**Background**
Finger jointing lines cut fingers into the ends of short timber blocks, a pack at a time. Between two machines of such a line, a pack must be carried on, its leading ends brought into line, and the whole pack handed over at another height. A builder of these lines needs a powered lifting belt table for this place. Yearly volume: 40.

**Goals**
- Carry packs of up to 200 kg and 2.7 m long, several blocks one behind another, with their centre of mass up to 100 mm off the lane's middle.
- Take blocks 150 to 1000 mm long and 20 to 140 mm high.
- Pass two packs a minute.
- Bring the leading ends into line within 2 mm.
- Withstand a person leaning sideways on the lane's side guides with 500 N.
- Weigh at most 650 kg, for the mills' lift trucks.
- If power or air fails, nothing may drop, and nothing may start when it returns.

**Constraints**
- The feeder delivers at 15 m/min, 825 mm above the floor. Floors vary by 30 mm up or down.
- The next machine carries 25 mm higher. Its carrying surface begins 15 mm beyond the table's.
- The lane is 650 mm wide, and can be widened to 660 mm.
- Overall length: at most 3.1 m.
- On one side a shaper's flat face stands 930 mm from the lane's middle. The table must be held off it, adjustable by 20 mm each way.
- Supplies: air at 6 bar, falling to 5 at times; 400 V three-phase from an inverter; 24 V control.
- Closing gaps to ISO 13854. Emergency stops to ISO 13850, within 700 mm of each end, on the side away from the shaper.
- Sawdust everywhere.
- The maker cuts, folds, machines, welds and paints in house. Suppliers offer castings, forgings, extrusions, mouldings, rubber, hardening, plating and standard drive, air and control parts.

# The design

## What a full pack asks for

I rate the table at 220 kg, a tenth over the brief: 2158 N. Four cases size it.

- **Belt slipping under a stopped pack.** With friction of 0.3 on the deck and 0.4 under the wood, the drag is 0.7 × 2158 = 1510 N. At 46.5 mm radius that is 70 N·m.
- **Pack pushing on its stop.** 0.4 × 2158 = 863 N steady. I estimate 1300 N on arrival at creep speed, still to be tested.
- **Lifting.** Bed, drive and pack weigh about 5950 N.
- **Pack off centre.** 2158 N × 100 mm = 216 N·m tips the bed sideways.

## The main choices

| Question | Option | Result |
|---|---|---|
| Lining up the ends | Stop lowered from above | Needs a portal over the lane and more than 120 mm of travel |
| | **Gate rising from below** | 80 mm of travel meets every block above its centre |
| Lifting | Four cylinders, bore 63, at the corners | 6230 N at 5 bar, only 1.05 times the load; a lift rail alone would sag about 10 mm over 2400 mm |
| | **Six, with a middle pair** | 9350 N at 5 bar, 1.57 times the load; 1200 mm spans |
| Motor | On the base | The lift would stretch the chain's centres by 21 mm |
| | In line on the roller's end | 420 mm long; leaves under 100 mm to the shaper, or sticks out as far on the free side |
| | **Hung from the lifted frame** | Centres never change |
| Deck | 10 mm plate without ribs | About 100 kg more, which breaks the 650 kg limit |
| | **3 mm sheet on eight ribs** | 590 kg in all, without the covers against hands and arms |

## Stopping the wood while the belt runs

The gate's top lies 1.5 mm under the belt when down and 78.5 mm over it when up. The highest block's centre is at 70 mm. Two light sensors, 120 mm before the gate, call for creep speed. The belt then slips under the pack until all ends touch.

Two 20 mm rods guide the gate. The wood meets it about 297 mm above the upper bushes, so arrival bends each rod with 1300 × 297 / 2 / 780 = 247 N/mm². Mild steel S235 would yield, so the rods are hardened shaft steel.

The bushes are 74 mm apart and together bear nine times the push. Pulling the gate down under full push takes about 1360 N. The 63 mm cylinder pulls 1750 N at 6 bar and 1460 N at 5.

## Lifting three metres level

Six short cylinders lift by 25 mm. The bed's studs stand within 50 mm of them lengthwise, so the lift rails bend little.

Equal pressure doesn't keep the two sides level. A 30 mm torsion shaft with 80 mm levers does. The off-centre pack loads each link with 216 / 0.582 = 371 N, which twists the shaft by about 0.2 mm at the levers.

Two posts locate the bed. They are 24.7 mm thick in 25 mm bushes 20 mm long, so they can tilt 15 mrad. One end leading by the whole stroke over 2500 mm would need only 10. The piston rods float just 0.5 mm in their plates, though, so the throttles in the cylinder ports must keep the lead within 10 mm, which is to be tested.

A piloted check valve sits in each of the 14 cylinder ports. Both solenoid valves vent in their sprung middle position, so the checks shut the air in when power or supply fails.

## A drive that travels with the bed

A 0.75 kW gear motor gives 121 N·m at 56 rpm, 1.7 times the slipping load. A 0.37 kW unit would give about 60 and be overloaded. Equal 19-tooth sprockets give 56 × π × 0.093 = 16.4 m/min, just over the feeder. The duplex chain pulls 121 / 0.0386 = 3.1 kN at rated torque.

A tracking roller under the returning belt steers it, and a snub roller gives it wrap.

## Handing over a 150 mm block

The belt's flat run ends over the drive roller's axis. From there to the next machine is 82 + 15 = 97 mm. The shortest block therefore reaches 53 mm over the next surface before it leaves this belt. A nose bar and the gate's slick strip, both 1.5 mm under the belt, carry it between. Its centre passes the roller's axis 22 mm before its front gets there, so the front can dip by 1.5 × 97 / 82 = 1.8 mm first. At 3 mm under the belt it would dip by 3.5. Much closer than 1.5 mm they can't come: the roller's crown lowers the belt's edges by 0.5 mm, which leaves 1 mm for wear. The gate's screws have 1 mm of play each way, to set the strip level with the nose bar.

The feet set the belt 2.5 mm over the feeder's surface, and so as much over the next one when the bed is up. The front then passes the next edge 2.5 - 1.8 = 0.7 mm above it. It comes down on the next surface 2.5 × 82 / 1.5 = 137 mm past the roller's axis, only 13 mm before the block leaves this belt. Once it has left, the strip bears most of its weight, so a test must show that the last block of a row, with none behind to push it, is drawn on. The tail roller's round lifts the wood over the step from the feeder.

## Fingers and sawdust

The piston rods stand out far enough to leave 25 mm over the cylinders when the bed is down. The guide housings keep 28 mm. With the bed up, these gaps are 50 and 53 mm and let in a hand, for which ISO 13854 asks 100 mm. The gear case closes to less than 40 mm under the top rail as the bed rises, and the two frames close from 123 to 98 mm as it sinks, where an arm needs 120. The gate's cylinder then comes down to 83 mm over the end beam and 61 over the valve on it, the gate's rods to 76 over the beam, and the motor cradle to 103 over the low rail. Covers must keep hands and arms out of all these gaps, at some cost in weight. Covers, a pan and bars guard the belt's nips, and the chain guard opens only with a tool. The pan and the apron under the drive roller are thin and held only at their ends: a push of 150 N would bend the plain sheets by over 10 mm and open their gaps to fingers. Bars of 20 × 4 mm, welded on edge across their width, two under the pan and one inside the apron, hold both under 1 mm; the pan gives 150 × 740³ / (48 × 210000 × 9700) = 0.6 mm. Their gaps must still pass a probe test. Wipers protect the guide bushes, and the roller bearings are sealed.

## Pieces, materials and processes

At 40 a year I avoid dedicated tooling: most shapes come from saw, laser and press brake, and are welded.

| Pieces | Material | Process and what it asks |
|---|---|---|
| Base and lift frame | S235 tube | Sawn and welded; rivet nuts where the wall is 3 mm |
| Bed sides, near fence, brackets, stiffeners | S235 | Laser or saw, some folded; welded or bolted |
| Far fences, gate bar and back | S355 | Laser or milling; the gate bar is bored after welding |
| Guard, pan | DC01 | Laser and folding; one sheet thickness, 2 mm |
| Deck | Galvanised DX51D | Laser; two panels, sunk screws |
| Bearing blocks | S235 | Milled; bore and circlip grooves in one setting |
| Rollers, torsion shaft | S355 | Turned and welded; the rollers' bearing seats ground afterwards |
| Roller lagging | Polyurethane | Cast on |
| Guide posts, gate rods | Hardened shaft steel | Turned, ground, chromed |
| Air blocks, nose bar | 6061-T6 | Milled, anodised |
| Gate strip | UHMW-PE | Sawn and drilled |

Bought: belt, idler rollers, gear motor, chain, sprockets, bearings, bushes, cylinders, valves, fittings, sensors, stop buttons, terminals, cables and fasteners.

## Putting it together

1. Weld and paint the frames. Fit feet, end beam, cylinders, guides and torsion shaft to the base.
2. Lower the lift frame on and tighten its links with all six pistons down.
3. Fit motor and valves, and lay the lift's tubes and motor cable while the frame is open from above.
4. Set the bed on its studs. Fit snub roller, deck and end rollers, splice the belt, then add tracking roller and pan.
5. Fit guard and chain, then the gate as one unit, then the fences.
6. Finish wiring and tubes, test, and track the belt.

## Check against the brief

| Target | Verdict |
|---|---|
| 200 kg, 2.7 m long | Met by calculation: lift 1.57 times the load at 5 bar, drive 1.7 times; at least 2950 mm from the tail roller's axis to the gate |
| 100 mm off centre | To be tested; 0.2 mm of twist, plus play in the joints |
| Block sizes | Heights met: gate 78.5 mm high, lower sensor 15 mm over the belt; handover of the shortest blocks to be tested |
| Two packs a minute | Met by calculation while the ends lag by under 200 mm: 11.4 s in, 2.4 at creep speed, 2 for lift and gate and 9.9 out make 25.7 of 30 s for the longest pack |
| Ends within 2 mm | To be tested |
| 500 N lean | Not met yet at the far fence's tail end, and to be tested at the fence clamps; a guide post bends with 29 N/mm². The far fence's tail end, 361 mm beyond its last post, bends with 500 × 361 / 618 = 292 of S355's 355 N/mm², and its sunk screw holes use up the rest, so a post nearer the end must be worked out |
| 650 kg | To be weighed: 590 kg estimated, without the covers still to be added |
| Power or air failure | To be tested; returning air moves nothing while the coils are off, and the line's controller must keep them and the inverter off until it is reset |
| 15 m/min | Met: 16.4 |
| Floor ±30 mm | Met: the table can be set 36 mm down and 49 up |
| 25 mm rise, 15 mm handover | Rise met; handover to be tested: by calculation a 150 mm block dips 1.8 mm, and with the belt set 2.5 mm higher it clears the next edge by 0.7, but whether the last one of a row is drawn on is open |
| Lane 650 to 660 mm | Met: 645 to 665 |
| Length 3.1 m | Met: 3047 mm, and 3067 with the tail roller set right out |
| Shaper at 930 ± 20 mm | Met: a threaded spacing rod, 50 mm each way |
| ISO 13854 | Not met yet: 25 mm at the cylinders, 28 at the guides and less than 40 over the gear case spare a finger, but not a hand, and neither 98 mm between the frames, 103 under the motor cradle nor 61 to 83 under the gate's cylinder and rods spares an arm; all other gaps to be tested |
| ISO 13850 | Buttons placed within 580 mm of each end; function to be tested |
| Supplies | Electrics met; air at 5 bar met by calculation for the lift, to be tested, but open for the gate, whose 7 % in hand rests on estimated friction. The pressure switch acts near 4 bar, since one that acts near 5 could stop the table. 4 bar still lifts 4 × 1870 = 7480 N; below 1360 / 292 = 4.7 bar the gate may stay up, and its reed switches report that |
| Sawdust | To be tested |
| 40 a year | Met: no dedicated tooling for the frames |

Weak spots to be settled before release:
- At 5 bar the gate has only 7 % of pull in hand under a 220 kg pack. Unless its friction measures lower than estimated, the cylinder must grow to bore 80.
- The gate gives an estimated 4 mm when a full pack arrives, and must spring back for the ends to line up. If an off-centre pack leaves it skewed by over 2 mm, its rods must be thicker.
- The motor cradle passes one cylinder's pilot tube at 5 mm, so that tube must not be cut long, and needs a tie, not yet drawn, to hold it clear.

Still open, not yet in the model that follows, and to be settled before release:
- A post nearer the far fence's tail end: must be worked out and added.
- Covers against hands and arms: must be added. To be worked out are their cut-outs for the tubes, cable loops, sensor brackets and motor cradle that cross between the frames, the gaps that they leave themselves as the bed moves, and their weight.

design.py (build123d, millimetres) builds the pieces and their assembly, and ends with product, the parts list, where each made piece names the folder of its shop programs. Its other words: bodies: what moves as one, the first standing still; joins: how the copies of a body hold; joints: a tree, each at 0 in the pose drawn; holds_by: the pair that keeps a setting, or hand, or load; flexible: thin and springy; stops: copies that meet at the end of a range; loops: pins that close a linkage; couples: gears, screws, belts and cables; order: each copy with the way it comes from, and how far; show: about six seconds of the product at work; set: formed after fitting; carries: the load of its use; yearly: how many are made in a year; spec: the ratings, loads, sizes and flows of such a product; drives: what moves each axis; tools: tool points with their payload; harnesses: wires and cables with their ends, holds and runs, cut to length. Part 1 of 8:

FILE: design.py
import math

from build123d import *


# Lifting belt table of a finger jointing line. The wood runs along +x; x = 0 at the middle legs, y = 0 amid the belt.

PX, NX, PY, NY, PZ, NZ = (1, 0, 0), (-1, 0, 0), (0, 1, 0), (0, -1, 0), (0, 0, 1), (0, 0, -1)
UP, DOWN = (Align.CENTER, Align.CENTER, Align.MIN), (Align.CENTER, Align.CENTER, Align.MAX)
SIDES = (-1, 1)  # near, far

# Fasteners and ports
CLEAR = {3: 3.4, 4: 4.5, 5: 5.5, 6: 6.6, 8: 9, 10: 11, 12: 13, 16: 18}  # clearance holes
CAP_HEAD = {3: (5.5, 2.5), 4: (7, 3), 5: (8.5, 4), 6: (10, 5), 8: (13, 6), 10: (16, 8)}  # ISO 4762: head, key
SUNK = 2.24  # ISO 10642: head over thread diameter
HEXAGON = {8: (13, 5.3, 6.8), 10: (16, 6.4, 8.4), 12: (18, 7.5, 10.8), 16: (24, 10, 14.8), 20: (30, 12.5, 18)}  # ISO 4017, 4032: flats, head, nut
WASHER = {4: (4.3, 9, 0.8), 8: (8.4, 16, 1.6), 10: (10.5, 20, 2), 12: (13, 24, 2.5), 20: (21, 37, 3)}  # ISO 7089: bore, outside, thickness
HEAVY_WASHER, HEAVY_WASHER_T = (23, 8.4), 4  # DIN 6340, M8
NOSE_WASHER, SPROCKET_WASHER = (17, 6.4, 3), (37, 13, 3)  # DIN 6340, M6; ISO 7093, M12
LOCK_COLLAR = {8: (12.2, 9.2), 10: (15, 11.5)}  # ISO 7040: diameter, top
RIVET_NUT = {5: (7, 5.6, 9.8, 5.5), 6: (9, 7.2, 11.2, 6.5)}  # hole, bore of the neck, depth as set, thread
RIVET_HEAD, RIVET_FOLD = 0.5, 1.5  # how far the sunk head and the folded neck reach over the hole
M = {3: (3, 0.5), 4: (4, 0.7), 5: (5, 0.8), 6: (6, 1), 8: (8, 1.25), 10: (10, 1.5), 12: (12, 1.75), 16: (16, 2), 20: (20, 2.5)}  # ISO 261: diameter, pitch
M12_FINE = (12, 1.25)
G18, G14 = (9.728, 0.907), (13.157, 1.337)  # ISO 228 G1/8, G1/4
PORT_DEPTH = {G18: 8.5, G14: 12.5}  # ISO 1179
RUN_OUT, DRILL_POINT = 3, 118  # pitches of core hole under a blind thread; the drill's angle
BLIND_M6 = 12  # depth of thread
WIDE = {5: 6, 6: 7, 10: 12}  # clearance holes between weldments
LEAD_IN, EDGE = 1, 0.5  # chamfers on shafts and seats, and on other turned edges
FINGER_GAP = 25  # ISO 13854: what a closing gap leaves for a finger
VENT = 8  # in tubes that welding shuts

# Base
TUBE, TUBE_R = 75, 9
LEG_WALL, TOP_WALL = 4.5, 6  # the top members are tapped M6
FLAT_TUBE, FLAT_WALL = 45, 3  # height of the 75 x 45 tube
LEG_PITCH, BASE_W, BASE_TOP, LEG_Z = 1250, 830, 534, 55
LEG_XS = (-LEG_PITCH, 0, LEG_PITCH)
LEG_Y = (BASE_W - TUBE) / 2
BASE_END = LEG_PITCH + TUBE / 2
BASE_UNDER = BASE_TOP - TUBE
RAIL_Z = BASE_TOP - TUBE / 2
CROSS_L = BASE_W - 2 * TUBE
LOW_RAIL_Z, LOW_CROSS_Z = 109, 245  # centre lines
CAP_T = 3
LEG_SLOT_Z, LEG_SLOT_L = 131, 108
FOOT_W, FOOT_L, FOOT_T = 90, 190, 10
ANCHOR_D, ANCHOR_Y = 14, 70
STEM, STEM_WALL, STEM_L = 60, 4, 155  # length
STEM_OFF = (TUBE - STEM) / 2 - LEG_WALL  # the stem is drawn against the slotted wall
CLAMP_Z = 134
NUT_BAR = (40, 12, 60)
JACK_LUG, JACK_OFF, JACK_L = (50, 42, 12), 24, 110  # the bolt fills lug and lock nut over the leg's whole slot

# End beam and spacing rod
DOCK_PAD, DOCK_PAD_Z = (8, 56, 156), 456
BEAM_W, BEAM_H, BEAM_WALL, BEAM_Z, BEAM_END_T = 100, 80, 4, 287, 20
BEAM_FLANGE_T, BEAM_FLANGE_W, BEAM_FLANGE_Z = 8, 56, 178
BEAM_SCREW_ZS = (212, 235)
LEG_SLEEVE_D, LEG_SLEEVE_HOLE = 16, 16.25
BEAM_X = BASE_END + BEAM_FLANGE_T + BEAM_W / 2
BEAM_TOP = BEAM_Z + BEAM_H / 2
SPACING_D, SPACING_OUT, SPACING_CHAMFER = 20, 515, 2
SPACING_IN, SPACING_THREAD = 75, 160
TOMMY_D, TOMMY_L, TOMMY_ATS, TOMMY_TILT = 8, 50, (50, 200), 35
TOMMY_WALL, TOMMY_TAPER, TOMMY_SLOT = 1.5, 1.8, 0.96  # ISO 8752

# Lift cylinders and guides
LIFT_XS = (-1200, 0, 1200)
LIFT_BORE, LIFT_STROKE, LIFT_BODY, LIFT_BODY_H, LIFT_COVER = 63, 25, 75, 57, 10
ROD_SOCKET = (40, 18, 2)  # takes the rod's flats, and holds it while its screw is tightened
LIFT_ROD, LIFT_ROD_OUT, LIFT_HOLES, LIFT_PORT_Z = 20, FINGER_GAP + ROD_SOCKET[2], 56.5, 8.5  # the rod is extended, so that the lowered plate spares a finger on the cylinder
CYLINDER_PLATE, CYLINDER_PLATE_HOLES = (140, 75, 6), (125, 45)
ROD_PLATE, ROD_PLATE_HOLES = (155, 75, 10), (130, 45)
POST_PLATE_T = 15
ROD_SCREW_HEAD, ROD_SCREW_SHOULDER, ROD_SCREW_SLOT, ROD_SCREW_THREAD = (20, 4.6), (13, 3), (2.5, 2.3), 13.5  # DIN 923 M10 x 3
ROD_FLOAT, ROD_HOLE = 0.5, 14  # six cylinders don't keep step: each rod can tilt and shift in its plate
ROD_RECESS = (ROD_SCREW_HEAD[0] + 2, ROD_PLATE[2] - ROD_SOCKET[2] - ROD_SCREW_SHOULDER[1] + ROD_FLOAT)
CYLINDER_Z = BASE_TOP + CYLINDER_PLATE[2]
ROD_PLATE_Z = CYLINDER_Z + LIFT_BODY_H + LIFT_ROD_OUT - ROD_SOCKET[2]
TAIL_GUIDE_Y, HEAD_GUIDE_Y = 105, -225
GUIDES = [(-LEG_PITCH, TAIL_GUIDE_Y), (LEG_PITCH, HEAD_GUIDE_Y)]
BUSH_BORE, BUSH_D, BUSH_L = 25, 32, 20  # ISO 2795
BUSH_PRESS = 0.05  # bushes and wipers, over their H7 seats
WIPER_CASE, WIPER_H, WIPER_GRIP = 5, 7, 0.15  # keeps sawdust from the bushes
ROD_PLAY, GUIDE_ROD_TAP = 0.05, 18
HOUSING_D, HOUSING_FLANGE, HOUSING_FLANGE_T, HOUSING_HOLES = 48, 75, 10, 43
HOUSING_H = 55  # the lowered bed leaves a finger 28 over it
POST_L, POST_HOLE = 90, 30
POST_D = BUSH_BORE - 0.3  # free to tilt 15 mrad: one end of the bed may lead by 10, and the torsion shaft keeps the sides in step

# Lift frame
LIFT_UNDER = ROD_PLATE_Z + ROD_PLATE[2]
LIFT_TOP = LIFT_UNDER + FLAT_TUBE
LIFT_Z = LIFT_UNDER + FLAT_TUBE / 2
LIFT_W, LIFT_TAIL = 770, -1345
LIFT_RAIL_Y = (LIFT_W - TUBE) / 2
LIFT_CROSS_L, LIFT_CROSS_XS = LIFT_W - 2 * TUBE, (-495, 330)
LIFT_PAD_L, LIFT_PAD_W, LIFT_PAD_TAP = 148, 30, 18  # depth of thread
STUD_XS, STUD_PLATE = (-1220, -20, 1150), (100, 80, 10)
STUD_D, STUD_AF, STUD_HEAD, STUD_L = 16, 24, 12, 72
STUD_THREAD, STUD_TAP, STUD_CHAMFER, STUD_HOLE = 50, 16, 1.5, 17
SWITCH_PAD, SWITCH_PAD_X, SWITCH_HOLE_PITCH = (310, 8, 45), -232, 120

# Flanged bearing units UCFL204
FLANGE_A = 113  # length of the flange
FLANGE_W = 60  # width of the flange
FLANGE_E = 90  # bolt spacing
FLANGE_HOLE = 12  # bolt hole
FLANGE_G = 12  # flange thickness
FLANGE_HUB = 25.5  # height of the housing
FLANGE_I = 15  # height of the bearing's middle
FLANGE_BORE = 20  # shaft diameter
FLANGE_SEAT = 47  # ball seat of the insert
FLANGE_B = 31  # inner ring's length
FLANGE_SHORT = 12.7  # inner ring from the middle to its short end
FLANGE_BO = 17  # insert's outer ring width
FLANGE_RIM = 28.2  # inner ring's outside
FLANGE_GRUB = 6  # two grub screws, 120 degrees apart
FLANGE_KEY = 3  # hexagon key for them
FLANGE_END = 4.8  # grub screws from the long end

# Rod ends M10, ISO 12240-4
ROD_END_D = 10  # bore in the ball (H7)
ROD_END_TH = 10  # thread
ROD_END_PITCH = 1.5  # thread pitch
ROD_END_B = 14  # ball width
ROD_END_C = 10.5  # eye width
ROD_END_HEAD = 28  # eye diameter
ROD_END_BALL = 19.05  # ball diameter
ROD_END_H = 48  # ball's centre to the end of the stud
ROD_END_TL = 29  # thread length
ROD_END_FEMALE_D = 10  # bore in the ball (H7)
ROD_END_FEMALE_TH = 10  # thread
ROD_END_FEMALE_B = 14  # ball width
ROD_END_FEMALE_C = 10.5  # eye width
ROD_END_FEMALE_HEAD = 26  # eye diameter
ROD_END_FEMALE_BALL = 19.05  # ball diameter
ROD_END_FEMALE_H = 43  # ball's centre to the end of the shank
ROD_END_FEMALE_TL = 20  # thread length
ROD_END_FEMALE_NECK = 15  # shank diameter
ROD_END_FEMALE_AF = 17  # hexagon across flats
ROD_END_FEMALE_HEX = 6.5  # hexagon length

# Torsion shaft across the base; two levers and links tie both sides of the lift frame to it
TORSION_X, TORSION_D, TORSION_PAD = 805, 30, (120, 56, 12)
FLANGE_HOLES = [(s * FLANGE_E / 2, 0) for s in SIDES]
TORSION_L, TORSION_JOURNAL_D, TORSION_JOURNAL_L = 648, FLANGE_BORE - 0.02, 33  # h7
LEVER_L, LEVER_T, LEVER_HUB, LEVER_EYE, LEVER_BORE = 80, 10, 52, 30, TORSION_D + 0.2
LEVER_SWING = math.degrees(math.asin(LIFT_STROKE / 2 / LEVER_L))  # to each side of the level
LINK_L, LINK_LUG_W, LINK_LUG_L, LINK_LUG_END, LINK_SET = 76, 36, 128, 18, 6  # the lugs' slots take up the frames' errors

# Bed
BED_W, BED_Z, BED_H, BED_T, BED_BEND, BED_FLANGE = 700, 730, 90, 6, 8, 48
BED_TOP = BED_Z + BED_H
HEAD_X, TAIL_X = 1310, -1590  # roller axes
BED_X = (HEAD_X + TAIL_X) / 2
BED_L = HEAD_X - TAIL_X - 90
ENDS = ((TAIL_X, 1), (HEAD_X, -1))  # each roller, and the way from it into the bed
FOOT_BAR_W, FOOT_BAR_T = 40, 10
FOOT_BAR_Y = (BED_W + FOOT_BAR_W) / 2
RIB_T, RIB_H, RIB_SLOT, RIB_SLOT_PITCH = 4, 64, (90, 28), 112
SHACKLE_HOLE, SHACKLE_Y = 20, 250  # the bed frame is hoisted by its ribs; base and lift frame are slung round their cross members
RIB_XS = sorted(BED_X + s * (405 + 310 * k) for s in SIDES for k in range(4))  # the joint bar lies in the middle bay
DECK_TAIL, DECK_HEAD = BED_X - BED_L / 2, HEAD_X - 26  # it ends 4.4 from the drive roller
DECK_W, DECK_T, DECK_GAP = 668, 3, 1
DECK_L, JOINT_X = (DECK_HEAD - DECK_TAIL - DECK_GAP) / 2, (DECK_HEAD + DECK_TAIL) / 2
DECK_XS = (DECK_TAIL + DECK_L / 2, DECK_HEAD - DECK_L / 2)
DECK_HOLE_XS, DECK_HOLE_Y = [330 * k for k in range(-2, 3)], 314
JOINT_BAR, JOINT_BAR_T, JOINT_HOLE_X, JOINT_HOLE_YS = 40, 4, 10, (-200, 0, 200)  # both panels are screwed to this angle
DECK_HOLES = [(x, s * DECK_HOLE_Y) for x in DECK_HOLE_XS for s in SIDES] + [((DECK_L + DECK_GAP) / 2 - JOINT_HOLE_X, y) for y in JOINT_HOLE_YS]
DECK_TOP = BED_TOP + DECK_T
STRAP_W, STRAP_T, STRAP_R = 20, 10, 2
STRAP_XS = [-1180 + 400 * k for k in range(6)]
SPARE_HOLE_XS, SPARE_HOLE_Z = (-1018, -594, 254), 798

# Belt, rollers and their bearings
BELT_W, BELT_T = 660, 3
BELT_TOP = DECK_TOP + BELT_T
ROLLER_D, ROLLER_L = 90, 670
ROLLER_Z = DECK_TOP - ROLLER_D / 2
CROWN, CROWN_L = 0.5, 135
ROLLER_WALL, LAGGING_T = 5, 5
STUB_L, STUB_IN, STUB_WALL, STUB_PRESS = 25, 4, 4.5, 0.06  # each stub is pressed into a bored seat of its tube, and welded at the rim
STUB_EDGE, STUB_VENT, STUB_VENT_R = 0.3, 4, 29
CORE_D = ROLLER_D - 2 * LAGGING_T
BEARING_BORE, BEARING_D, BEARING_W = 35, 72, 23  # ISO 15, 2207
INNER_RING_D, OUTER_RING_BORE, RACE_D, RACE_W = 45, 62, 51, 10
SHAFT_CLIP, SHAFT_GROOVE = (1.5, 3.9, 5.6, 2.5, 5), (33, 1.6)  # DIN 471: thickness, back, lugs, their holes, gap
BORE_CLIP, BORE_GROOVE = (2.5, 6.4, 7.8, 3, 9.6), (75, 2.65)  # DIN 472; two locate each near bearing, and the far ones float
COLLAR_D, COLLAR_FILLET, JOURNAL_FILLET = 42, 4, 1
SPROCKET_BORE, NECK_D, NECK_TAPER = 30, BEARING_BORE - 1, 2  # the bearing slides over the neck
JOURNAL_D, SPROCKET_SEAT_D = BEARING_BORE + 0.01, SPROCKET_BORE - 0.02  # k6, h7
BLOCK_R, BLOCK_L, BLOCK_H, BLOCK_T = 43, 100, 64, 35
BLOCK_Y = (BED_W + BLOCK_T) / 2
BEARING_IN = (BLOCK_T - BEARING_W) / 2
STUB_Y, SHOULDER_Y = ROLLER_L / 2 - STUB_IN, BED_W / 2 + BEARING_IN
JOURNAL_END_Y = SHOULDER_Y + BEARING_W + 5.5
BLOCK_SCREW_X, BLOCK_SCREW_Z, TAKE_UP, SQUARING_HOLE = 65, 18, 40, 13
TAIL_SCREWS, HEAD_SCREWS = ([(x, s * BLOCK_SCREW_Z) for x in xs for s in SIDES] for xs in ((BLOCK_SCREW_X,), (60, 82)))  # four hold the chain's pull
BACKING_T, BACKING_H, TAIL_BACKING_W, HEAD_BACKING_W = 8, 56, 30, 45  # tapped as one with the bed's side
TAKE_UP_LUG, TAKE_UP_LUG_X, TAKE_UP_BOLT_L, SQUARING_BOLT_L = (20, 25, 30), 130, 70, 55

# Tracking roller under the returning belt
TRACK_X, TRACK_D, TRACK_L, TRACK_AXLE = -1375, 50, 680, 15
TRACK_LIFT, SNUB_X = 14, -1430  # it lifts the belt, and the snub roller holds it down again: 17 degrees of wrap
TRACK_Z = ROLLER_Z - ROLLER_D / 2 - BELT_T - TRACK_D / 2 + TRACK_LIFT
SNUB_PLAY, SNUB_HOLES = 2, {-1: CLEAR[8], 1: 10.2}  # its axle is screwed to the near side, and slides in the far one on a shoulder screw
SNUB_SCREW_HEAD, SNUB_SCREW_SHOULDER, SNUB_SCREW_KEY, SNUB_SCREW_THREAD = (16, 7), (10, 10), 5, 13  # ISO 7379 10 x 10
SNUB_Z, SNUB_AXLE_L = ROLLER_Z - (ROLLER_D - TRACK_D) / 2, BED_W - 2 * BED_T - SNUB_PLAY
HANGER_W, HANGER_R, HANGER_L, HANGER_H, HANGER_FOOT_T = 20, 20, 130, 41, 12
HANGER_SLOT_X, HANGER_SCREW_PITCH, HANGER_SLIDE = 82, 26, 20  # both bolts stand in one slot
HANGER_SCREW_XS = [HANGER_SLOT_X + s * HANGER_SCREW_PITCH / 2 for s in SIDES]
NIP_BAR, NIP_BAR_T, NIP_GAP = 16, 10, 4  # keeps fingers from where the belt runs onto the roller
NIP_X, NIP_Z = (TRACK_D + NIP_BAR_T) / 2 + NIP_GAP, BED_Z - 1 - NIP_BAR / 2 - TRACK_Z  # from the roller's axis
AXLE_L = 2 * FOOT_BAR_Y - HANGER_W
LAP_BAR, LAP_SCREW_X, HANGER_NOSE_H = 30, 8, 14  # a bar behind the roller laps under the pan wherever the hangers are set, and keeps fingers from the snub roller
LAP_X, LAP_Z = -(TRACK_D + LAP_BAR) / 2 - NIP_GAP, -4  # from the roller's axis
NIP_SCREWS = [(NIP_X, NIP_Z), *[(LAP_X + s * LAP_SCREW_X, LAP_Z) for s in SIDES]]

# Pan under the tail and snub rollers; keeps fingers from where the belt runs onto them
PAN_X, PAN_L, PAN_H, PAN_T, PAN_BEND = -1520, 210, 24, 2, 2
PAN_W, PAN_Z = BED_W + 2 * (FOOT_BAR_W + 2 * PAN_T), BED_Z - HEAVY_WASHER_T - PAN_T
PAN_BOLT_XS = (-5, 60)
STIFFENER, PAN_STIFFENER_XS = (4, 700, 20), (-80, 70)  # bars on edge across pan and apron, so that a push doesn't open their gaps

# Gear motor
HELICAL_GEAR_MOTOR_H = 90  # output shaft's height
HELICAL_GEAR_MOTOR_A = 110  # foot holes apart across the shaft
HELICAL_GEAR_MOTOR_B = 130  # foot holes apart along it
HELICAL_GEAR_MOTOR_C = 25  # shoulder to the first foot holes
HELICAL_GEAR_MOTOR_K = 9  # foot holes
HELICAL_GEAR_MOTOR_HA = 18  # foot thickness
HELICAL_GEAR_MOTOR_WF = 145  # width over the feet
HELICAL_GEAR_MOTOR_D = 25  # shaft diameter k6
HELICAL_GEAR_MOTOR_E = 50  # shaft length
HELICAL_GEAR_MOTOR_F = 8  # key width
HELICAL_GEAR_MOTOR_TAP = 10  # centre thread
HELICAL_GEAR_MOTOR_TOP = 151  # height of the gear case
HELICAL_GEAR_MOTOR_LG = 175  # length of the gear case
HELICAL_GEAR_MOTOR_AC = 156  # motor diameter
HELICAL_GEAR_MOTOR_LM = 245  # motor length
HELICAL_GEAR_MOTOR_DROP = 10  # motor's axis under the output's
MOTOR_SHIELD_L, MOTOR_COWL_L, MOTOR_FINS = 25, 74, 28
MOTOR_BOX, MOTOR_BOX_AT = (62, 78, 78), (94, 0, 86)  # its terminal box
MOTOR_LID_T, MOTOR_LID_SCREWS, MOTOR_LID_TAP = 4, (62, 62), 10
MOTOR_BOX_WALL, MOTOR_BOX_DEPTH, MOTOR_BOX_POST = 5, 46, 10
MOTOR_BOARD, MOTOR_BOARD_AT, MOTOR_STUD_PITCH = (26, 42, 10), (-18, -3), 14  # six studs M4; one row is bridged for the star
MOTOR_STUDS = [(MOTOR_BOARD_AT[0] - s * MOTOR_STUD_PITCH / 2, MOTOR_BOARD_AT[1] + k * MOTOR_STUD_PITCH) for s in SIDES for k in (-1, 0, 1)]  # U1, V1, W1, then the star
BOARD_SCREWS, BOARD_SEAT, BOARD_TAP = [(MOTOR_BOARD_AT[0], MOTOR_BOARD_AT[1] + s * MOTOR_STUD_PITCH / 2) for s in SIDES], 3, 7
MOTOR_EARTH, MOTOR_STUD_L, MOTOR_NUT = (-18, 27), 10, (7, 3)
MOTOR_GRILLE, MOTOR_GRILLE_R, MOTOR_GRILLE_SLOTS = (40, 6), 46, 18  # the fan's inlet
MOTOR_Z, MOTOR_Y = 345, -423  # output axis, shaft shoulder; the raised gear case spares a finger under the top rail
MOTOR_HOLES = (HELICAL_GEAR_MOTOR_A, HELICAL_GEAR_MOTOR_B)

# Chain drive and motor cradle
PITCH, LINKS, CHAIN_ROLLER, CHAIN_INNER, CHAIN_PLATE_H, CHAIN_PLATE_T = 12.7, 100, 8.51, 7.75, 11.8, 1.6  # ISO 606 08B-2
CHAIN_ROWS = (0, 13.92)
TEETH, SPROCKET_HUB = 19, 60  # on both shafts: the belt runs at 16.4 m/min
TOOTH_W, SPROCKET_L, SET_SCREW_Z, CHAIN_Y = 7, 40, 25, -441
KEY_W, KEY_H, KEY_L, KEY_DEPTH, HUB_KEY_DEPTH = 8, 7, 36, 4, 3.3  # DIN 6885 A
NECK_END_Y = CHAIN_Y + TOOTH_W / 2
KEY_Y, SHAFT_END_Y, SHAFT_END_TAP = NECK_END_Y - SPROCKET_L / 2, NECK_END_Y - SPROCKET_L + 0.5, 25  # the end washer clamps the hub
PITCH_R = PITCH / 2 / math.sin(math.pi / TEETH)
CHAIN_RUN = (LINKS - TEETH) / 2  # pitches in each straight run
CENTRES = CHAIN_RUN * PITCH
CHAIN_RISE = math.asin((ROLLER_Z - MOTOR_Z) / CENTRES)
MOTOR_X = HEAD_X - CENTRES * math.cos(CHAIN_RISE)
CRADLE_X, CRADLE_Y, MOTOR_PLATE, MOTOR_SLIDE = 1033, -333, (186, 170, 12), 20
CRADLE_TOP = MOTOR_Z - HELICAL_GEAR_MOTOR_H
CHEEK_T, CHEEK_Z, CHEEK_BACK = 10, CRADLE_TOP - 20, -235
CHEEK_XS = [CRADLE_X + s * (MOTOR_PLATE[0] + CHEEK_T) / 2 for s in SIDES]
CHEEK_WINDOW, CHEEK_WINDOW_AT = (60, 26), (50, 25)  # for the spanner, at the motor's inner nuts
CHEEK_NECK, CHEEK_BEVEL = -CROSS_L / 2 + 10, 27
WEB_T, WEB_Z, WEB_LAND = 6, 440, 6  # two webs shut the cheeks into a box against the chain's pull
WEB_YS = (CHEEK_NECK + WEB_LAND + WEB_T / 2, CHEEK_BACK - WEB_LAND - WEB_T / 2)
CRADLE_CROSS_X = CRADLE_X + (MOTOR_PLATE[0] - TUBE) / 2  # keeps the cradle from twisting the lift rail
TENSION_Z, TENSION_BOLT_L = CRADLE_TOP + 11, 50

# Chain guard
GUARD_Y, GUARD_DEPTH, GUARD_T, GUARD_BEND = -423, 77, 2, 2  # back face
GUARD_LEFT, GUARD_WAIST, GUARD_RIGHT, GUARD_BOTTOM, GUARD_TOP = 882, 1238, 1364, 219, 828
GUARD_KNEE, GUARD_STEP, GUARD_STEP_X, GUARD_TOP_X, GUARD_SLANT = 475, 692, 1115, 1228, 55
GUARD_SLOPE = math.tan(math.radians(GUARD_SLANT))
GUARD = [(GUARD_LEFT, GUARD_BOTTOM), (GUARD_WAIST, GUARD_BOTTOM), (GUARD_WAIST, GUARD_KNEE),
         (GUARD_RIGHT, GUARD_KNEE + (GUARD_RIGHT - GUARD_WAIST) * GUARD_SLOPE), (GUARD_RIGHT, GUARD_TOP), (GUARD_TOP_X, GUARD_TOP),
         (GUARD_STEP_X, GUARD_STEP), (GUARD_LEFT + (GUARD_STEP - GUARD_KNEE) / GUARD_SLOPE, GUARD_STEP), (GUARD_LEFT, GUARD_KNEE)]
GUARD = [Vector(x - GUARD_LEFT, z - GUARD_BOTTOM) for x, z in GUARD]  # from its lower left corner
BOSS, BOSS_L = 16, 20
BOSS_EDGES = ((1, 29), (2, 32), (3, 55), (4, 122), (7, 102), (8, 227))  # edge of the outline, and how far along it
GUARD_LOW_SCREWS = [(x, CRADLE_TOP + 20) for x in CHEEK_XS]
GUARD_HIGH_SCREWS = [(LIFT_XS[2] + s * 35, LIFT_Z) for s in SIDES]
SPACER_D, SPACER_L = 20, -GUARD_Y - LIFT_W / 2 - LIFT_PAD_W
SHROUD_D, SHROUD_L = 60, -GUARD_Y - BED_W / 2 - BLOCK_T - NIP_GAP  # round the shaft, from the guard to the bearing block
GUARD_SLOT = (54, 40)  # for each shaft

# Fences
CLEAR_W, FENCE_T, FENCE_TAIL, FENCE_HEAD = 650, 6, -1636, 1346
FENCE_Z = BELT_TOP + 2
FLARE_X, FLARE_ANGLE, FLARE_BEND = FENCE_TAIL + 70, 10, 16  # both tail ends are bent 12 outward to lead the wood in
CAP_TAIL = FLARE_X + 6
NEAR_FENCE_T = 10  # tapped M8
FENCE_BACK, NEAR_FENCE_BACK = CLEAR_W / 2 + FENCE_T, -CLEAR_W / 2 - NEAR_FENCE_T
NEAR_FENCE_H, FAR_FENCE_H, FENCE_CAP_W, FENCE_CORNER = 87, 103, 30, 3
FENCE_RIB_XS = [CAP_TAIL + FENCE_T / 2, *[555 * k for k in range(-2, 3)], 707, FENCE_HEAD - FENCE_T / 2]
WINDOW_X, WINDOW_W, WINDOW_H = 1260, 42, 68
FENCE_PAD, FENCE_PAD_X = (38, 6, 62), 788
BRACKET_XS = (-1275, -712, -155, 511, 1068)
ANGLE_L, ANGLE_W, ANGLE_H, BRACKET_T, ANGLE_TOP = 120, 75, 55, 8, 810
ANGLE_SCREW_X, ANGLE_SCREW_Z = 30, 768
BRACKET_LEFT, BRACKET_FOOT, BRACKET_BOLT_Y = -52, (74, 56), -385
BRACKET_PLATE, BRACKET_PLATE_Z = (65, BRACKET_T, 64), 882
BRACKET_NECK, BRACKET_KNEE, BRACKET_HEEL, BRACKET_ROUND = 20, 16, 6, 16  # the web: width at the top, height of the knee, how far that stands out, radii
BRACKET_SCREW_XS, FENCE_SCREW_ZS = (-31, -2), (864, 899)
FENCE_OUT, FENCE_IN = 15, 5
FAR_BREAK = (588, 646)
BREAK_BEVEL, BREAK_ANGLE = 3, 15  # depth and slope of the lead-in that takes the wood on after the break
FAR_POST_XS, FAR_SCREW_ZS = (*BRACKET_XS[:4], 820, 1093), (870, 908)
FAR_POST_W, FAR_POST_T, FAR_POST_Z, FAR_POST_TOP, FAR_POST_SCREW_ZS = 20, 20, 756, 922, (768, 794)

# Gate
GATE_W, GATE_T, GATE_H, GATE_X, GATE_Z, GATE_STROKE = 710, 12, 161.5, 1380, 663, 80  # lowered, it lies 1.5 under the belt
GATE_BAR_W, GATE_BAR_H, GATE_BAR_END = 30, 35, (35, 15, 8)  # its ends are stepped down: length, height, corner
GATE_BAR_X = GATE_X + GATE_T - GATE_BAR_W  # it passes the belt at 4
STRIP_T, STRIP_SCREW_YS, STRIP_TAP = 5, [110 * k for k in range(-3, 4)], 9  # short blocks slide over it
GATE_PLATE_H = GATE_H - GATE_BAR_H - STRIP_T
GATE_ROD_X, GATE_ROD_Y, GATE_ROD_L = GATE_BAR_X + GATE_BAR_W / 2, 290, 290
GATE_PUSH_X, PUSH_SCREW_SEAT = GATE_BAR_X + 9, (14, 9)
GATE_PAD, GATE_PAD_Y, GATE_SCREW_ZS = (15, 40, 80), 300, (650, 695)
GATE_BACK_X, GATE_BACK_T, GATE_BACK_TOP = BASE_END + GATE_PAD[0], 12, 712
SHELF_X, SHELF_W, SHELF_T, SHELF_Z = GATE_BACK_X + GATE_BACK_T, 94, 20, 539
SHELF_TOP = SHELF_Z + SHELF_T
GATE_BACK_LAP = 6  # on the shelf's edge, between two fillet welds; the lowered back spares a finger on the base's cross member
PAD_RELIEF, HOUSING_RELIEF = (30, 10), (70, 24)  # back and shelf keep the same room at the docking pads and at the guide's flange
GUSSET_T, GUSSET_H = GATE_BACK_T, 58
GATE_BUSH_BORE, GATE_BUSH_D, GATE_BUSH_L, GATE_WIPER_D = 20, 23, 15, 28  # ISO 3547, lined with PTFE, as far apart as the wipers let them be
GATE_ROD_D = GATE_BUSH_BORE - ROD_PLAY
ROD_SEAT_D, ROD_SEAT_L, ROD_SEAT_VENT, ROD_SEAT_VENT_X = GATE_BUSH_BORE - 0.04, 30, 3, -5  # S7, for the rods' ends, which stay 20 h6; bored after welding
SLEEVE_D, SLEEVE_HEAD, SLEEVE_ABOVE, SLEEVE_BELOW = 48, 52, 30, 69
SLEEVE_SEAT, SLEEVE_TAIL = SLEEVE_D + 0.08, SLEEVE_D - 0.5  # pressed into the shelf; free below it
GATE_BORE, GATE_BODY, GATE_COVER, GATE_HOLES, GATE_PORT_IN = 63, 75.5, 16, 56.5, 8.2  # ISO 21287
GATE_BODY_L, GATE_PISTON_ROD, GATE_SHOULDER, GATE_THREAD_L, THIN_NUT = 49 + GATE_STROKE, 16, 8, 22, 6  # ISO 21287
GATE_PORT_ZS = (-GATE_PORT_IN, GATE_PORT_IN - GATE_BODY_L)
COUPLER_D, COUPLER_AF, COUPLER_L, COUPLER_THREAD, COUPLER_HOLE = 31, 19, 40, 20, 45  # keeps the wood's push off the piston rod
COUPLER_Z = SHELF_Z + GATE_SHOULDER + THIN_NUT
PUSH_ROD_Z = COUPLER_Z + COUPLER_L + THIN_NUT
PUSH_ROD_AF, PUSH_ROD_L, PUSH_ROD_TAP = 19, GATE_Z - PUSH_ROD_Z, 16

# Nose bar and nip covers on the head blocks; they keep fingers and offcuts from the drive roller. Sizes from its axis
NOSE_W, NOSE_T, NOSE_BEVEL = 35, 21.5, 17
NOSE_X, NOSE_Z, NOSE_SCREW_X = GATE_X - HEAD_X - NIP_GAP, GATE_Z + GATE_H - ROLLER_Z - NOSE_T, 57  # its top is level with the lowered gate's
LEDGE_T, LEDGE_HOLE, LEDGE_FILLET = 12, 9, 3
NIP_COVER_XS, NIP_COVER_T, NIP_COVER_SCREW_XS, NIP_COVER_TAP = (-28, 95), 2, (45, 85), 8  # into the bed
NIP_COVER_IN = (BED_W - ROLLER_L) / 2 - NIP_GAP

# Covers on the tail blocks; each wraps round its block into the pan, and shuts the slot beside the roller's end
TAIL_COVER_R, TAIL_COVER_LIP, TAIL_COVER_W = BLOCK_R + 2, 20, BLOCK_T + NIP_COVER_IN + 1

# Apron under the drive roller; the gate's bar rises along its face, and so closes no gap against the belt. Outlines in x and z
APRON_T, APRON_BEND, APRON_X, APRON_Z, APRON_TOP = 3, 3, GATE_BAR_X - NIP_GAP, GATE_Z + GATE_BAR_H + NIP_GAP, 752  # its top edge is 4 from the belt
APRON_LAND, APRON_BEVEL, APRON_FOOT, APRON_SCREW_ZS, APRON_TAP = 8, 22, 670, (678, 702), 12  # the bevel clears the bearing block
APRON_KNEE = (APRON_X - APRON_LAND - APRON_BEVEL, APRON_TOP - APRON_BEVEL)
APRON_STIFFENER_Z = APRON_TOP - 28  # lower than the belt, so that the gate unit slides in under it
APRON_SIDE = [(APRON_X, APRON_TOP), (APRON_X - APRON_LAND, APRON_TOP), APRON_KNEE, (GATE_BACK_X, APRON_KNEE[1]),
              (GATE_BACK_X, APRON_FOOT), (SHELF_X, APRON_FOOT), (SHELF_X, APRON_Z), (APRON_X, APRON_Z)]
APRON_SCREWS = [(GATE_BACK_X + GATE_BACK_T / 2, z) for z in APRON_SCREW_ZS]
SIDE_COVER_X, SIDE_COVER_ZS = GATE_X + GATE_T, (GATE_Z - 8, ROLLER_Z + 7)  # shuts the bar's way on the far side, as the chain guard does on the near one

# Solenoid valves 5/3, for the lift and for the gate
SOLENOID_VALVE_D = G14[0]  # thread of the supply and the outlets
SOLENOID_VALVE_DE = G18[0]  # thread of the exhausts
SOLENOID_VALVE_DEEP = 10  # thread depth
SOLENOID_VALVE_BODY = 87  # length of the metal body
SOLENOID_VALVE_TALL = 35  # the body, from port face to port face
SOLENOID_VALVE_W = 22  # thickness
SOLENOID_VALVE_OUTLETS = [-11.25, 11.25]  # outlets A and B along x
SOLENOID_VALVE_SUPPLY = 0  # supply P along x
SOLENOID_VALVE_EXHAUSTS = [-19.5, 19.5]  # exhausts R and S along x
SOLENOID_VALVE_PILOT = 14  # length of the pilot block by the coil
SOLENOID_VALVE_COIL = 29  # coil, length and height
SOLENOID_VALVE_HOLE = 4.3  # mounting hole
SOLENOID_VALVE_HX = 11  # mounting holes, each side of the middle
SOLENOID_VALVE_HY = -13  # mounting holes, from the spool's axis towards the outlets; negative towards the supply

# Air
AIR_TUBE, AIR_BORE = 8, 6
FITTING_H, ELBOW_H, ELBOW_REACH = 21, 13, 24
CHECK_D, CHECK_H, CHECK_SEAT, CHECK_KNOB, CHECK_KNOB_L = 15, 39, 7, 6, 5  # a check valve sits in each port of each cylinder
PILOT_TUBE, BRANCH_H, PILOT_H, PILOT_REACH = 4, 24.5, 34, 16  # from the branch of one check valve to the pilot port of the other
MANIFOLD, MANIFOLD_X = (180, 40, 25), -630
SERVICE_PORT_XS, SIDE_PORT_X = (-32, 22), 66
GALLERY_DEPTHS = [MANIFOLD[0] / 2 - s * x + 8 for s, x in zip(SIDES, SERVICE_PORT_XS)]
MANIFOLD_SCREWS = ((-72, 13), (32, 13))
AIR_BLOCK_L, AIR_BLOCK_FRONT, AIR_BLOCK_DROP, FRONT_PORT_DEPTH = 70, 12, 50, 11
GALLERY_ZS, BRANCH_Y = (-37, -13), 15  # to raise and to sink, under the cross member
GALLERY_ENDS, GALLERY_REACH = list(zip(SIDES, GALLERY_ZS)), AIR_BLOCK_L / 2 + BRANCH_Y + 6
STRAIGHT_PORTS, ELBOW_PORTS = ([(t * s * BRANCH_Y, z) for s, z in GALLERY_ENDS] for t in (1, -1))
END_BLOCK_T, END_BLOCK_SCREWS = 35, [(-16, s * 27) for s in SIDES]
END_BLOCK_X, TAIL_BLOCK_Y, HEAD_BLOCK_Y = TUBE / 2 - AIR_BLOCK_FRONT, 140, 205  # from its cross member's middle
MID_BLOCK_T, MID_BLOCK_H, MID_BLOCK_SCREWS = 30, 80, [(s * 24, 20) for s in SIDES]
MID_BLOCK_BACK, MID_BLOCK_Y = AIR_BLOCK_FRONT - MID_BLOCK_T, -80
MID_GALLERY_ENDS = [(s, z) for s in SIDES for z in GALLERY_ZS]
BLOCK_SWIVELS, VALVE_SWIVELS = ((55, 45), (50, 100), (55, 95)), (45, 60)  # degrees of the elbows
RAISE_SWIVELS, SINK_SWIVELS = (0, 0, 0, -15, 0, -15), (10, 10, 10, -5, 10, -5)  # degrees of the check valves
VALVE_PLATE_T, SERVICE_PLATE_T = 8, 6
VALVE_PLATE_YS, VALVE_PLATE_ZS, VALVE_PLATE_SCREW_YS = (-62, 58, 265), (225, 345, 378), (-30, 100, 230)
VALVE_HOLES = [(s * SOLENOID_VALVE_HX, SOLENOID_VALVE_HY) for s in SIDES]
VALVE_FACE, VALVE_MID = SOLENOID_VALVE_TALL / 2, SOLENOID_VALVE_W / 2
COIL_CABLE_X, COIL_CABLE_Y = SOLENOID_VALVE_PILOT + SOLENOID_VALVE_COIL + 8, VALVE_FACE + 14  # the mouth of a plug's gland, from the body's end and from its axis
LIFT_VALVE_Y, LIFT_VALVE_Z, GATE_VALVE_X, GATE_VALVE_Y = 200, 322, 1325, -85
SERVICE_X, SERVICE_Z, SERVICE_L, SERVICE_OFF, SERVICE_HOLE_Z = -650, 434, 94, 30, 24
SERVICE_SCREW_XS, DUMP_L, SWITCH_L = (-80, 45), 46, 46

# Rail terminals and sensors
DIN_TERMINAL_W = 5.2  # width along the rail
DIN_TERMINAL_H = 47.7  # height across it
DIN_TERMINAL_D = 42  # depth from the rail's face
DIN_TERMINAL_NOSE = 33.5  # height of the front
DIN_TERMINAL_SH = 31.5  # depth of the shoulders
DIN_TERMINAL_FOOT = 5.5  # behind the rail's face
DIN_TERMINAL_ENTRY = 23  # wire entries, from the foot
INDUCTIVE_SENSOR_D = 12  # thread
INDUCTIVE_SENSOR_PITCH = 1  # pitch
INDUCTIVE_SENSOR_L = 60  # length in all
INDUCTIVE_SENSOR_LT = 42  # threaded length
INDUCTIVE_SENSOR_CAP = 5  # plastic nose that must stand free of metal; 0: flush
INDUCTIVE_SENSOR_AF = 17  # nuts, across flats
INDUCTIVE_SENSOR_NUT = 4  # nut's thickness
INDUCTIVE_SENSOR_AT = 13  # front nut's back face, from the sensing face
INDUCTIVE_SENSOR_GRIP = 8  # bracket's thickness
INDUCTIVE_SENSOR_PLUG = 12  # plug's thread
PHOTOELECTRIC_SENSOR_W = 15.6  # width, z
PHOTOELECTRIC_SENSOR_H = 48.5  # height, y
PHOTOELECTRIC_SENSOR_D = 42  # depth, x
PHOTOELECTRIC_SENSOR_HX = 34  # holes behind the front face
PHOTOELECTRIC_SENSOR_HY = 37  # holes apart upright
PHOTOELECTRIC_SENSOR_HOLE = 4.2  # screw hole
PHOTOELECTRIC_SENSOR_PLUG = 12  # plug's thread

# Electrics
BOX, BOX_WALL, BOX_Y, BOX_Z = (120, 100, 56), 1.5, -2, 328
BOX_HOLES, LID_HOLES = (80, 76), (108, 88)
GLAND, GLAND_XS, GLAND_Z, GLAND_H, GLAND_STUB = (16, 1.5), (34, -36), 28, 22, 8  # motor, stop buttons; the cores pass the ends of the terminal row
GLAND_BORE, GLAND_SEAL = 10, 10  # the body's bore, and the length of the seal that closes on the cable
INLET, INLET_Y, STOP_PLUG_Y, PLUG_Z = (20, 1.5), -22, 18, 40  # the line's plugs pass 5 in front of the lift valve
LINE_PINS, STOP_PINS = 7, 3.5  # between the pins of the two plugs
TERMINALS, EARTH_TERMINALS, TERMINAL_X = 7, 2, -6  # four for the stop button, three for the phases
STOP_TERMINALS, PARTITION = 4, (2, 54, 44)  # a plate and an earth terminal part the stop circuit from the phases
DIN_RAIL_L, DIN_SCREW_X, DIN_SEAT = 78, 34, 2
DIN_SCREWS = [(TERMINAL_X + s * DIN_SCREW_X, 0) for s in SIDES]
EARTH_D, BOND_D = 3.7, 5  # 2.5 and 6 mm2
SHEATH_IN = 3  # beyond the gland
LUG_D, LUG_T, LUG_REACH, LUG_BARREL, LUG_WALL = 10, 1, 20, 9, 0.7
EARTH_WASHER = (10, 5.3, 1)  # DIN 6798 A, pressed flat; its teeth are left out
EARTH_STUD = (44, -2)  # in the box
BOND_X, BOND_Y = 1035, BASE_W / 2 - 16  # from the base up to the lift frame
BASE_BOND_Y, BASE_BOND_Z = -20, 350  # from the valve plate's back up to the middle cross member
EARTH_BOSS, EARTH_BOSS_X, EARTH_BOSS_TAP = (70, LIFT_PAD_W, 30), 1055, 10  # it also holds the wood sensors' loop out, clear of the top rail
CABLE_D, STOP_CABLE_D, LEAD_D, REED_LEAD_D = 9, 6, 4, 3
MOTOR_AMPS, STOP_AMPS, COIL_AMPS, SENSOR_AMPS, INPUT_AMPS = 1.9, 0.05, 0.125, 0.03, 0.01
MOTOR_CORES = {net: (net, colour) for net, colour in (("PE", "green-yellow"), ("U", "brown"), ("V", "black"), ("W", "grey"))}  # pin: net, colour
STOP_CORES = {"1": ("S11", "brown"), "2": ("S12", "white"), "3": ("S21", "blue"), "4": ("S22", "black")}
M12_PLUG, PLUG_IN = (12, 1), 6  # IEC 61076-2-101

SOCKET_H, SOCKET_REACH = 16, 28
HUB, HUB_Y, HUB_Z, HUB_HOLES, HUB_TRUNK_X = (180, 50, 18), 165, 300, 168, -58
HUB_SOCKET, HUB_SOCKET_DEPTH, HUB_INSERT = (16, 20), 9, 8.2  # the collar round each M12 socket, and the insert with its contacts
HUB_PORTS = [(20 + 28 * (k - 1.5), s * 12) for k in range(4) for s in SIDES]
HUB_USES = (["bed down"], ["bed up"], ["lower reed"], ["upper reed"], ["lift coil 1", "lift coil 2"], ["gate coil 1", "gate coil 2"], ["wood low", "wood high"], ["pressure"])
SENSOR_XS, SENSOR_BRACKET_W = (-255, -110), 55  # bed down, bed up
SENSOR_HOLE, SENSOR_FLAG, SENSOR_SCREW_ZS = INDUCTIVE_SENSOR_D + 0.5, (30, 15, 25), (RAIL_Z - 16, RAIL_Z + 16)
SENSOR_LAP, SENSOR_SET = 1, 8  # each is set in its slot to switch in the stroke's last millimetre
SENSOR_ZS = (LIFT_Z - SENSOR_FLAG[2] / 2 + SENSOR_LAP, LIFT_Z + SENSOR_FLAG[2] / 2 + LIFT_STROKE - SENSOR_LAP)
EYE_X, EYE_BACK, EYE_SHELF, EYE_SHELF_OFF = WINDOW_X, 1, (150, 45, 5), -48  # it looks across the lane and out through the near fence's window
EYES, EYE_SLOT = 2, (36, 30)  # two sensors, one on the other, behind a slot in the far fence
EYE_PLUG_END = (-0.3 * PHOTOELECTRIC_SENSOR_D, -PHOTOELECTRIC_SENSOR_H / 2 - 11, PHOTOELECTRIC_SENSOR_W / 2)
REED, REED_SLOT, REED_ZS = (5, 4.4, 28), 3.5, (-25, -105)
STOP_X, STOP_BOX, STOP_BASE_H, STOP_H, STOP_WALL, STOP_TRAVEL = -1080, 68, 27, 53, 2.5, 5
STOP_HOLES, STOP_CONTACT_Z = ((-27, -20), (27, 20)), STOP_H - 20
CONTACTS, CONTACT_PITCH, CONTACT_ENTRY_Z = (26, 20, STOP_CONTACT_Z - 0.5), 10, 15  # both contacts sit in the base, so the lid comes off without wires
STOP_GLAND_Z, STOP_ENTRIES, STOP_SHELF_T = 15, ((15, -15), (0,)), 5  # a second button stands on the far fence's head end
DUCT, DUCT_X, DUCT_L, DUCT_WALL, DUCT_SCREW_XS = 40, 525, 750, 2, (-325, 0, 325)
DUCT_SHELF = 5  # under the duct's middle: the motor cable lies below it, leads and tubes on it

# Tubes and cables are threaded through clips, whose screws are tightened after them; the leads, whose plugs are moulded on, are tied to mounts
CLIP_W, CLIP_T, CLIP_GAP, CLIP_REACH = 12, 1.2, 0.2, 8  # the reach is from the screw to the loop's bore
CLIP_SEAT = 2 * CLIP_T + CLIP_GAP
MOUNT_REACH, MOUNT_BRIDGE, MOUNT_SLOT = 14, (8, CLIP_W, 6), (5.5, 2)
TWIN_LOOP = 2 * AIR_TUBE
CLIP_NAMES = {TWIN_LOOP: "Twin clip", CABLE_D: "Large clip", AIR_TUBE: "Small clip", STOP_CABLE_D: "Stop clip"}
LOW_RAIL_TOP, LOW_CROSS_TOP, BASE_SIDE = LOW_RAIL_Z + FLAT_TUBE / 2, LOW_CROSS_Z + FLAT_TUBE / 2, BASE_W / 2
TUBES_Z, MOTOR_CABLE_Z, LEADS_Z, STOP_CABLE_Y = 484, 483, 505, 389  # where they follow the top members
TAIL_CLIP_XS, LINK_CLIP_XS, SWITCH_TIE_XS, COIL_TIE_YS = range(-330, -1100, -350), range(-930, 1000, 310), range(-130, -500, -175), range(150, -200, -140)
STOP_CLIP_Z, STOP_CLIP_TAP = 820, 9  # the posts are all alike; the last one carries a clip
THIN_TUBES = ("Manifold rail", "Gate air rail", "Middle low cross", "Head low cross", "Far lift rail")  # these take rivet nuts
LIFTED = ("Far lift rail", "Earth boss", "Far bed side", "Fence post", "Sensor shelf", "Gate shelf")
# The piece that carries each, the size of what it holds, the point of the face under that, the way out of the face, and the way to the screw
CLIPS = {
    "supply rail": ("Manifold rail", TWIN_LOOP, (-445, 355, LOW_RAIL_TOP), PZ, (1, 3, 0)),
    "supply plate": ("Valve plate", TWIN_LOOP, (-TUBE / 2 - VALVE_PLATE_T, -20, 272), NX, (0, 1, 3)),
    **{f"supply cross {k}": ("Middle low cross", TWIN_LOOP, (33, y, LOW_CROSS_TOP), PZ, NX) for k, y in ((1, -100), (2, 95))},
    "gate air out": ("Middle low cross", AIR_TUBE, (22, 235, LOW_CROSS_TOP), PZ, (-1, 1, 0)),
    **{f"gate air rail {k}": ("Gate air rail", AIR_TUBE, (x, 355, LOW_RAIL_TOP), PZ, PY) for k, x in ((1, 800), (2, 980))},
    **{f"gate air in {k}": ("Head low cross", AIR_TUBE, (LEG_PITCH + 20, y, LOW_CROSS_TOP), PZ, NX) for k, y in ((1, 220), (2, 90))},
    **{f"{word} loop": ("End beam", AIR_TUBE, (BEAM_X + x, 105, BEAM_TOP), PZ, NX) for word, x in (("raise", 12), ("sink", 38))},
    **{f"tail rail {k + 1}": ("Near top rail", TWIN_LOOP, (x, -CROSS_L / 2, TUBES_Z), PY, PZ) for k, x in enumerate(TAIL_CLIP_XS)},
    **{f"tail cross {k}": ("Tail top cross", TWIN_LOOP, (-LEG_PITCH, y, BASE_UNDER), NZ, NX) for k, y in ((1, -190), (2, -10))},
    "tail raise": ("Tail top cross", AIR_TUBE, (TUBE / 2 - LEG_PITCH, -170, TUBES_Z), PX, PZ),
    "tail sink": ("Tail top cross", AIR_TUBE, (TUBE / 2 - LEG_PITCH, 55, 515), PX, (0, -1, -6)),
    **{f"head air {k}": ("Middle top cross", TWIN_LOOP, (-TUBE / 2, y, TUBES_Z), NX, PZ) for k, y in ((1, 100), (2, 220))},
    "head air in": ("Far top rail", TWIN_LOOP, (-115, LEG_Y, BASE_UNDER), NZ, NX),
    "head air out": ("Far top rail", TWIN_LOOP, (1010, 365, BASE_UNDER), NZ, (3, 1, 0)),
    **{f"head cylinder {k}": ("Head top cross", TWIN_LOOP, (LEG_PITCH - TUBE / 2, y, RAIL_Z), NX, PZ) for k, y in ((1, 20), (2, -190))},
    **{f"motor box {k}": ("Middle top cross", CABLE_D, (-10, y, BASE_UNDER), NZ, PX) for k, y in ((1, 92), (2, 222))},
    "motor in": ("Far top rail", CABLE_D, (-72, 360, BASE_UNDER), NZ, PX),
    **{f"motor duct {k}": ("Far top rail", CABLE_D, (DUCT_X + s * (DUCT_L / 2 + 45), BASE_SIDE, MOTOR_CABLE_Z), PY, PZ) for k, s in enumerate(SIDES, 1)},
    "motor out": ("Far top rail", CABLE_D, (1135, 370, BASE_UNDER), NZ, (1, 1, 0)),
    "motor loop": ("Head low cross", CABLE_D, (LEG_PITCH - 10, 130, LOW_CROSS_TOP), PZ, NX),
    "stop box": ("Middle top cross", STOP_CABLE_D, (-26, 25, BASE_UNDER), NZ, PX),
    "stop corner": ("Far top rail", STOP_CABLE_D, (-170, 365, BASE_TOP), PZ, (1, 1, 0)),
    **{name: ("Far top rail", STOP_CABLE_D, (x, STOP_CABLE_Y, BASE_TOP), PZ, NY) for name, x in (("stop rail", -380), ("stop loop", -580))},
    "stop lift": ("Far lift rail", STOP_CABLE_D, (-820, LIFT_W / 2, LIFT_Z), PY, NX),
    "stop bed": ("Far bed side", STOP_CABLE_D, (LINK_CLIP_XS[0], BED_W / 2, ROLLER_Z + STOP_ENTRIES[0][0]), PY, NZ),
    **{f"stop link {k + 1}": ("Far bed side", STOP_CABLE_D, (x, BED_W / 2, BED_Z + FOOT_BAR_T + 6), PY, PZ) for k, x in enumerate(LINK_CLIP_XS)},  # in the foot bar's corner, under the posts
    "stop post": ("Fence post", STOP_CABLE_D, (FAR_POST_XS[-1], BED_W / 2 + FAR_POST_T, STOP_CLIP_Z + CLIP_REACH + STOP_CABLE_D / 2), PY, NZ),
}
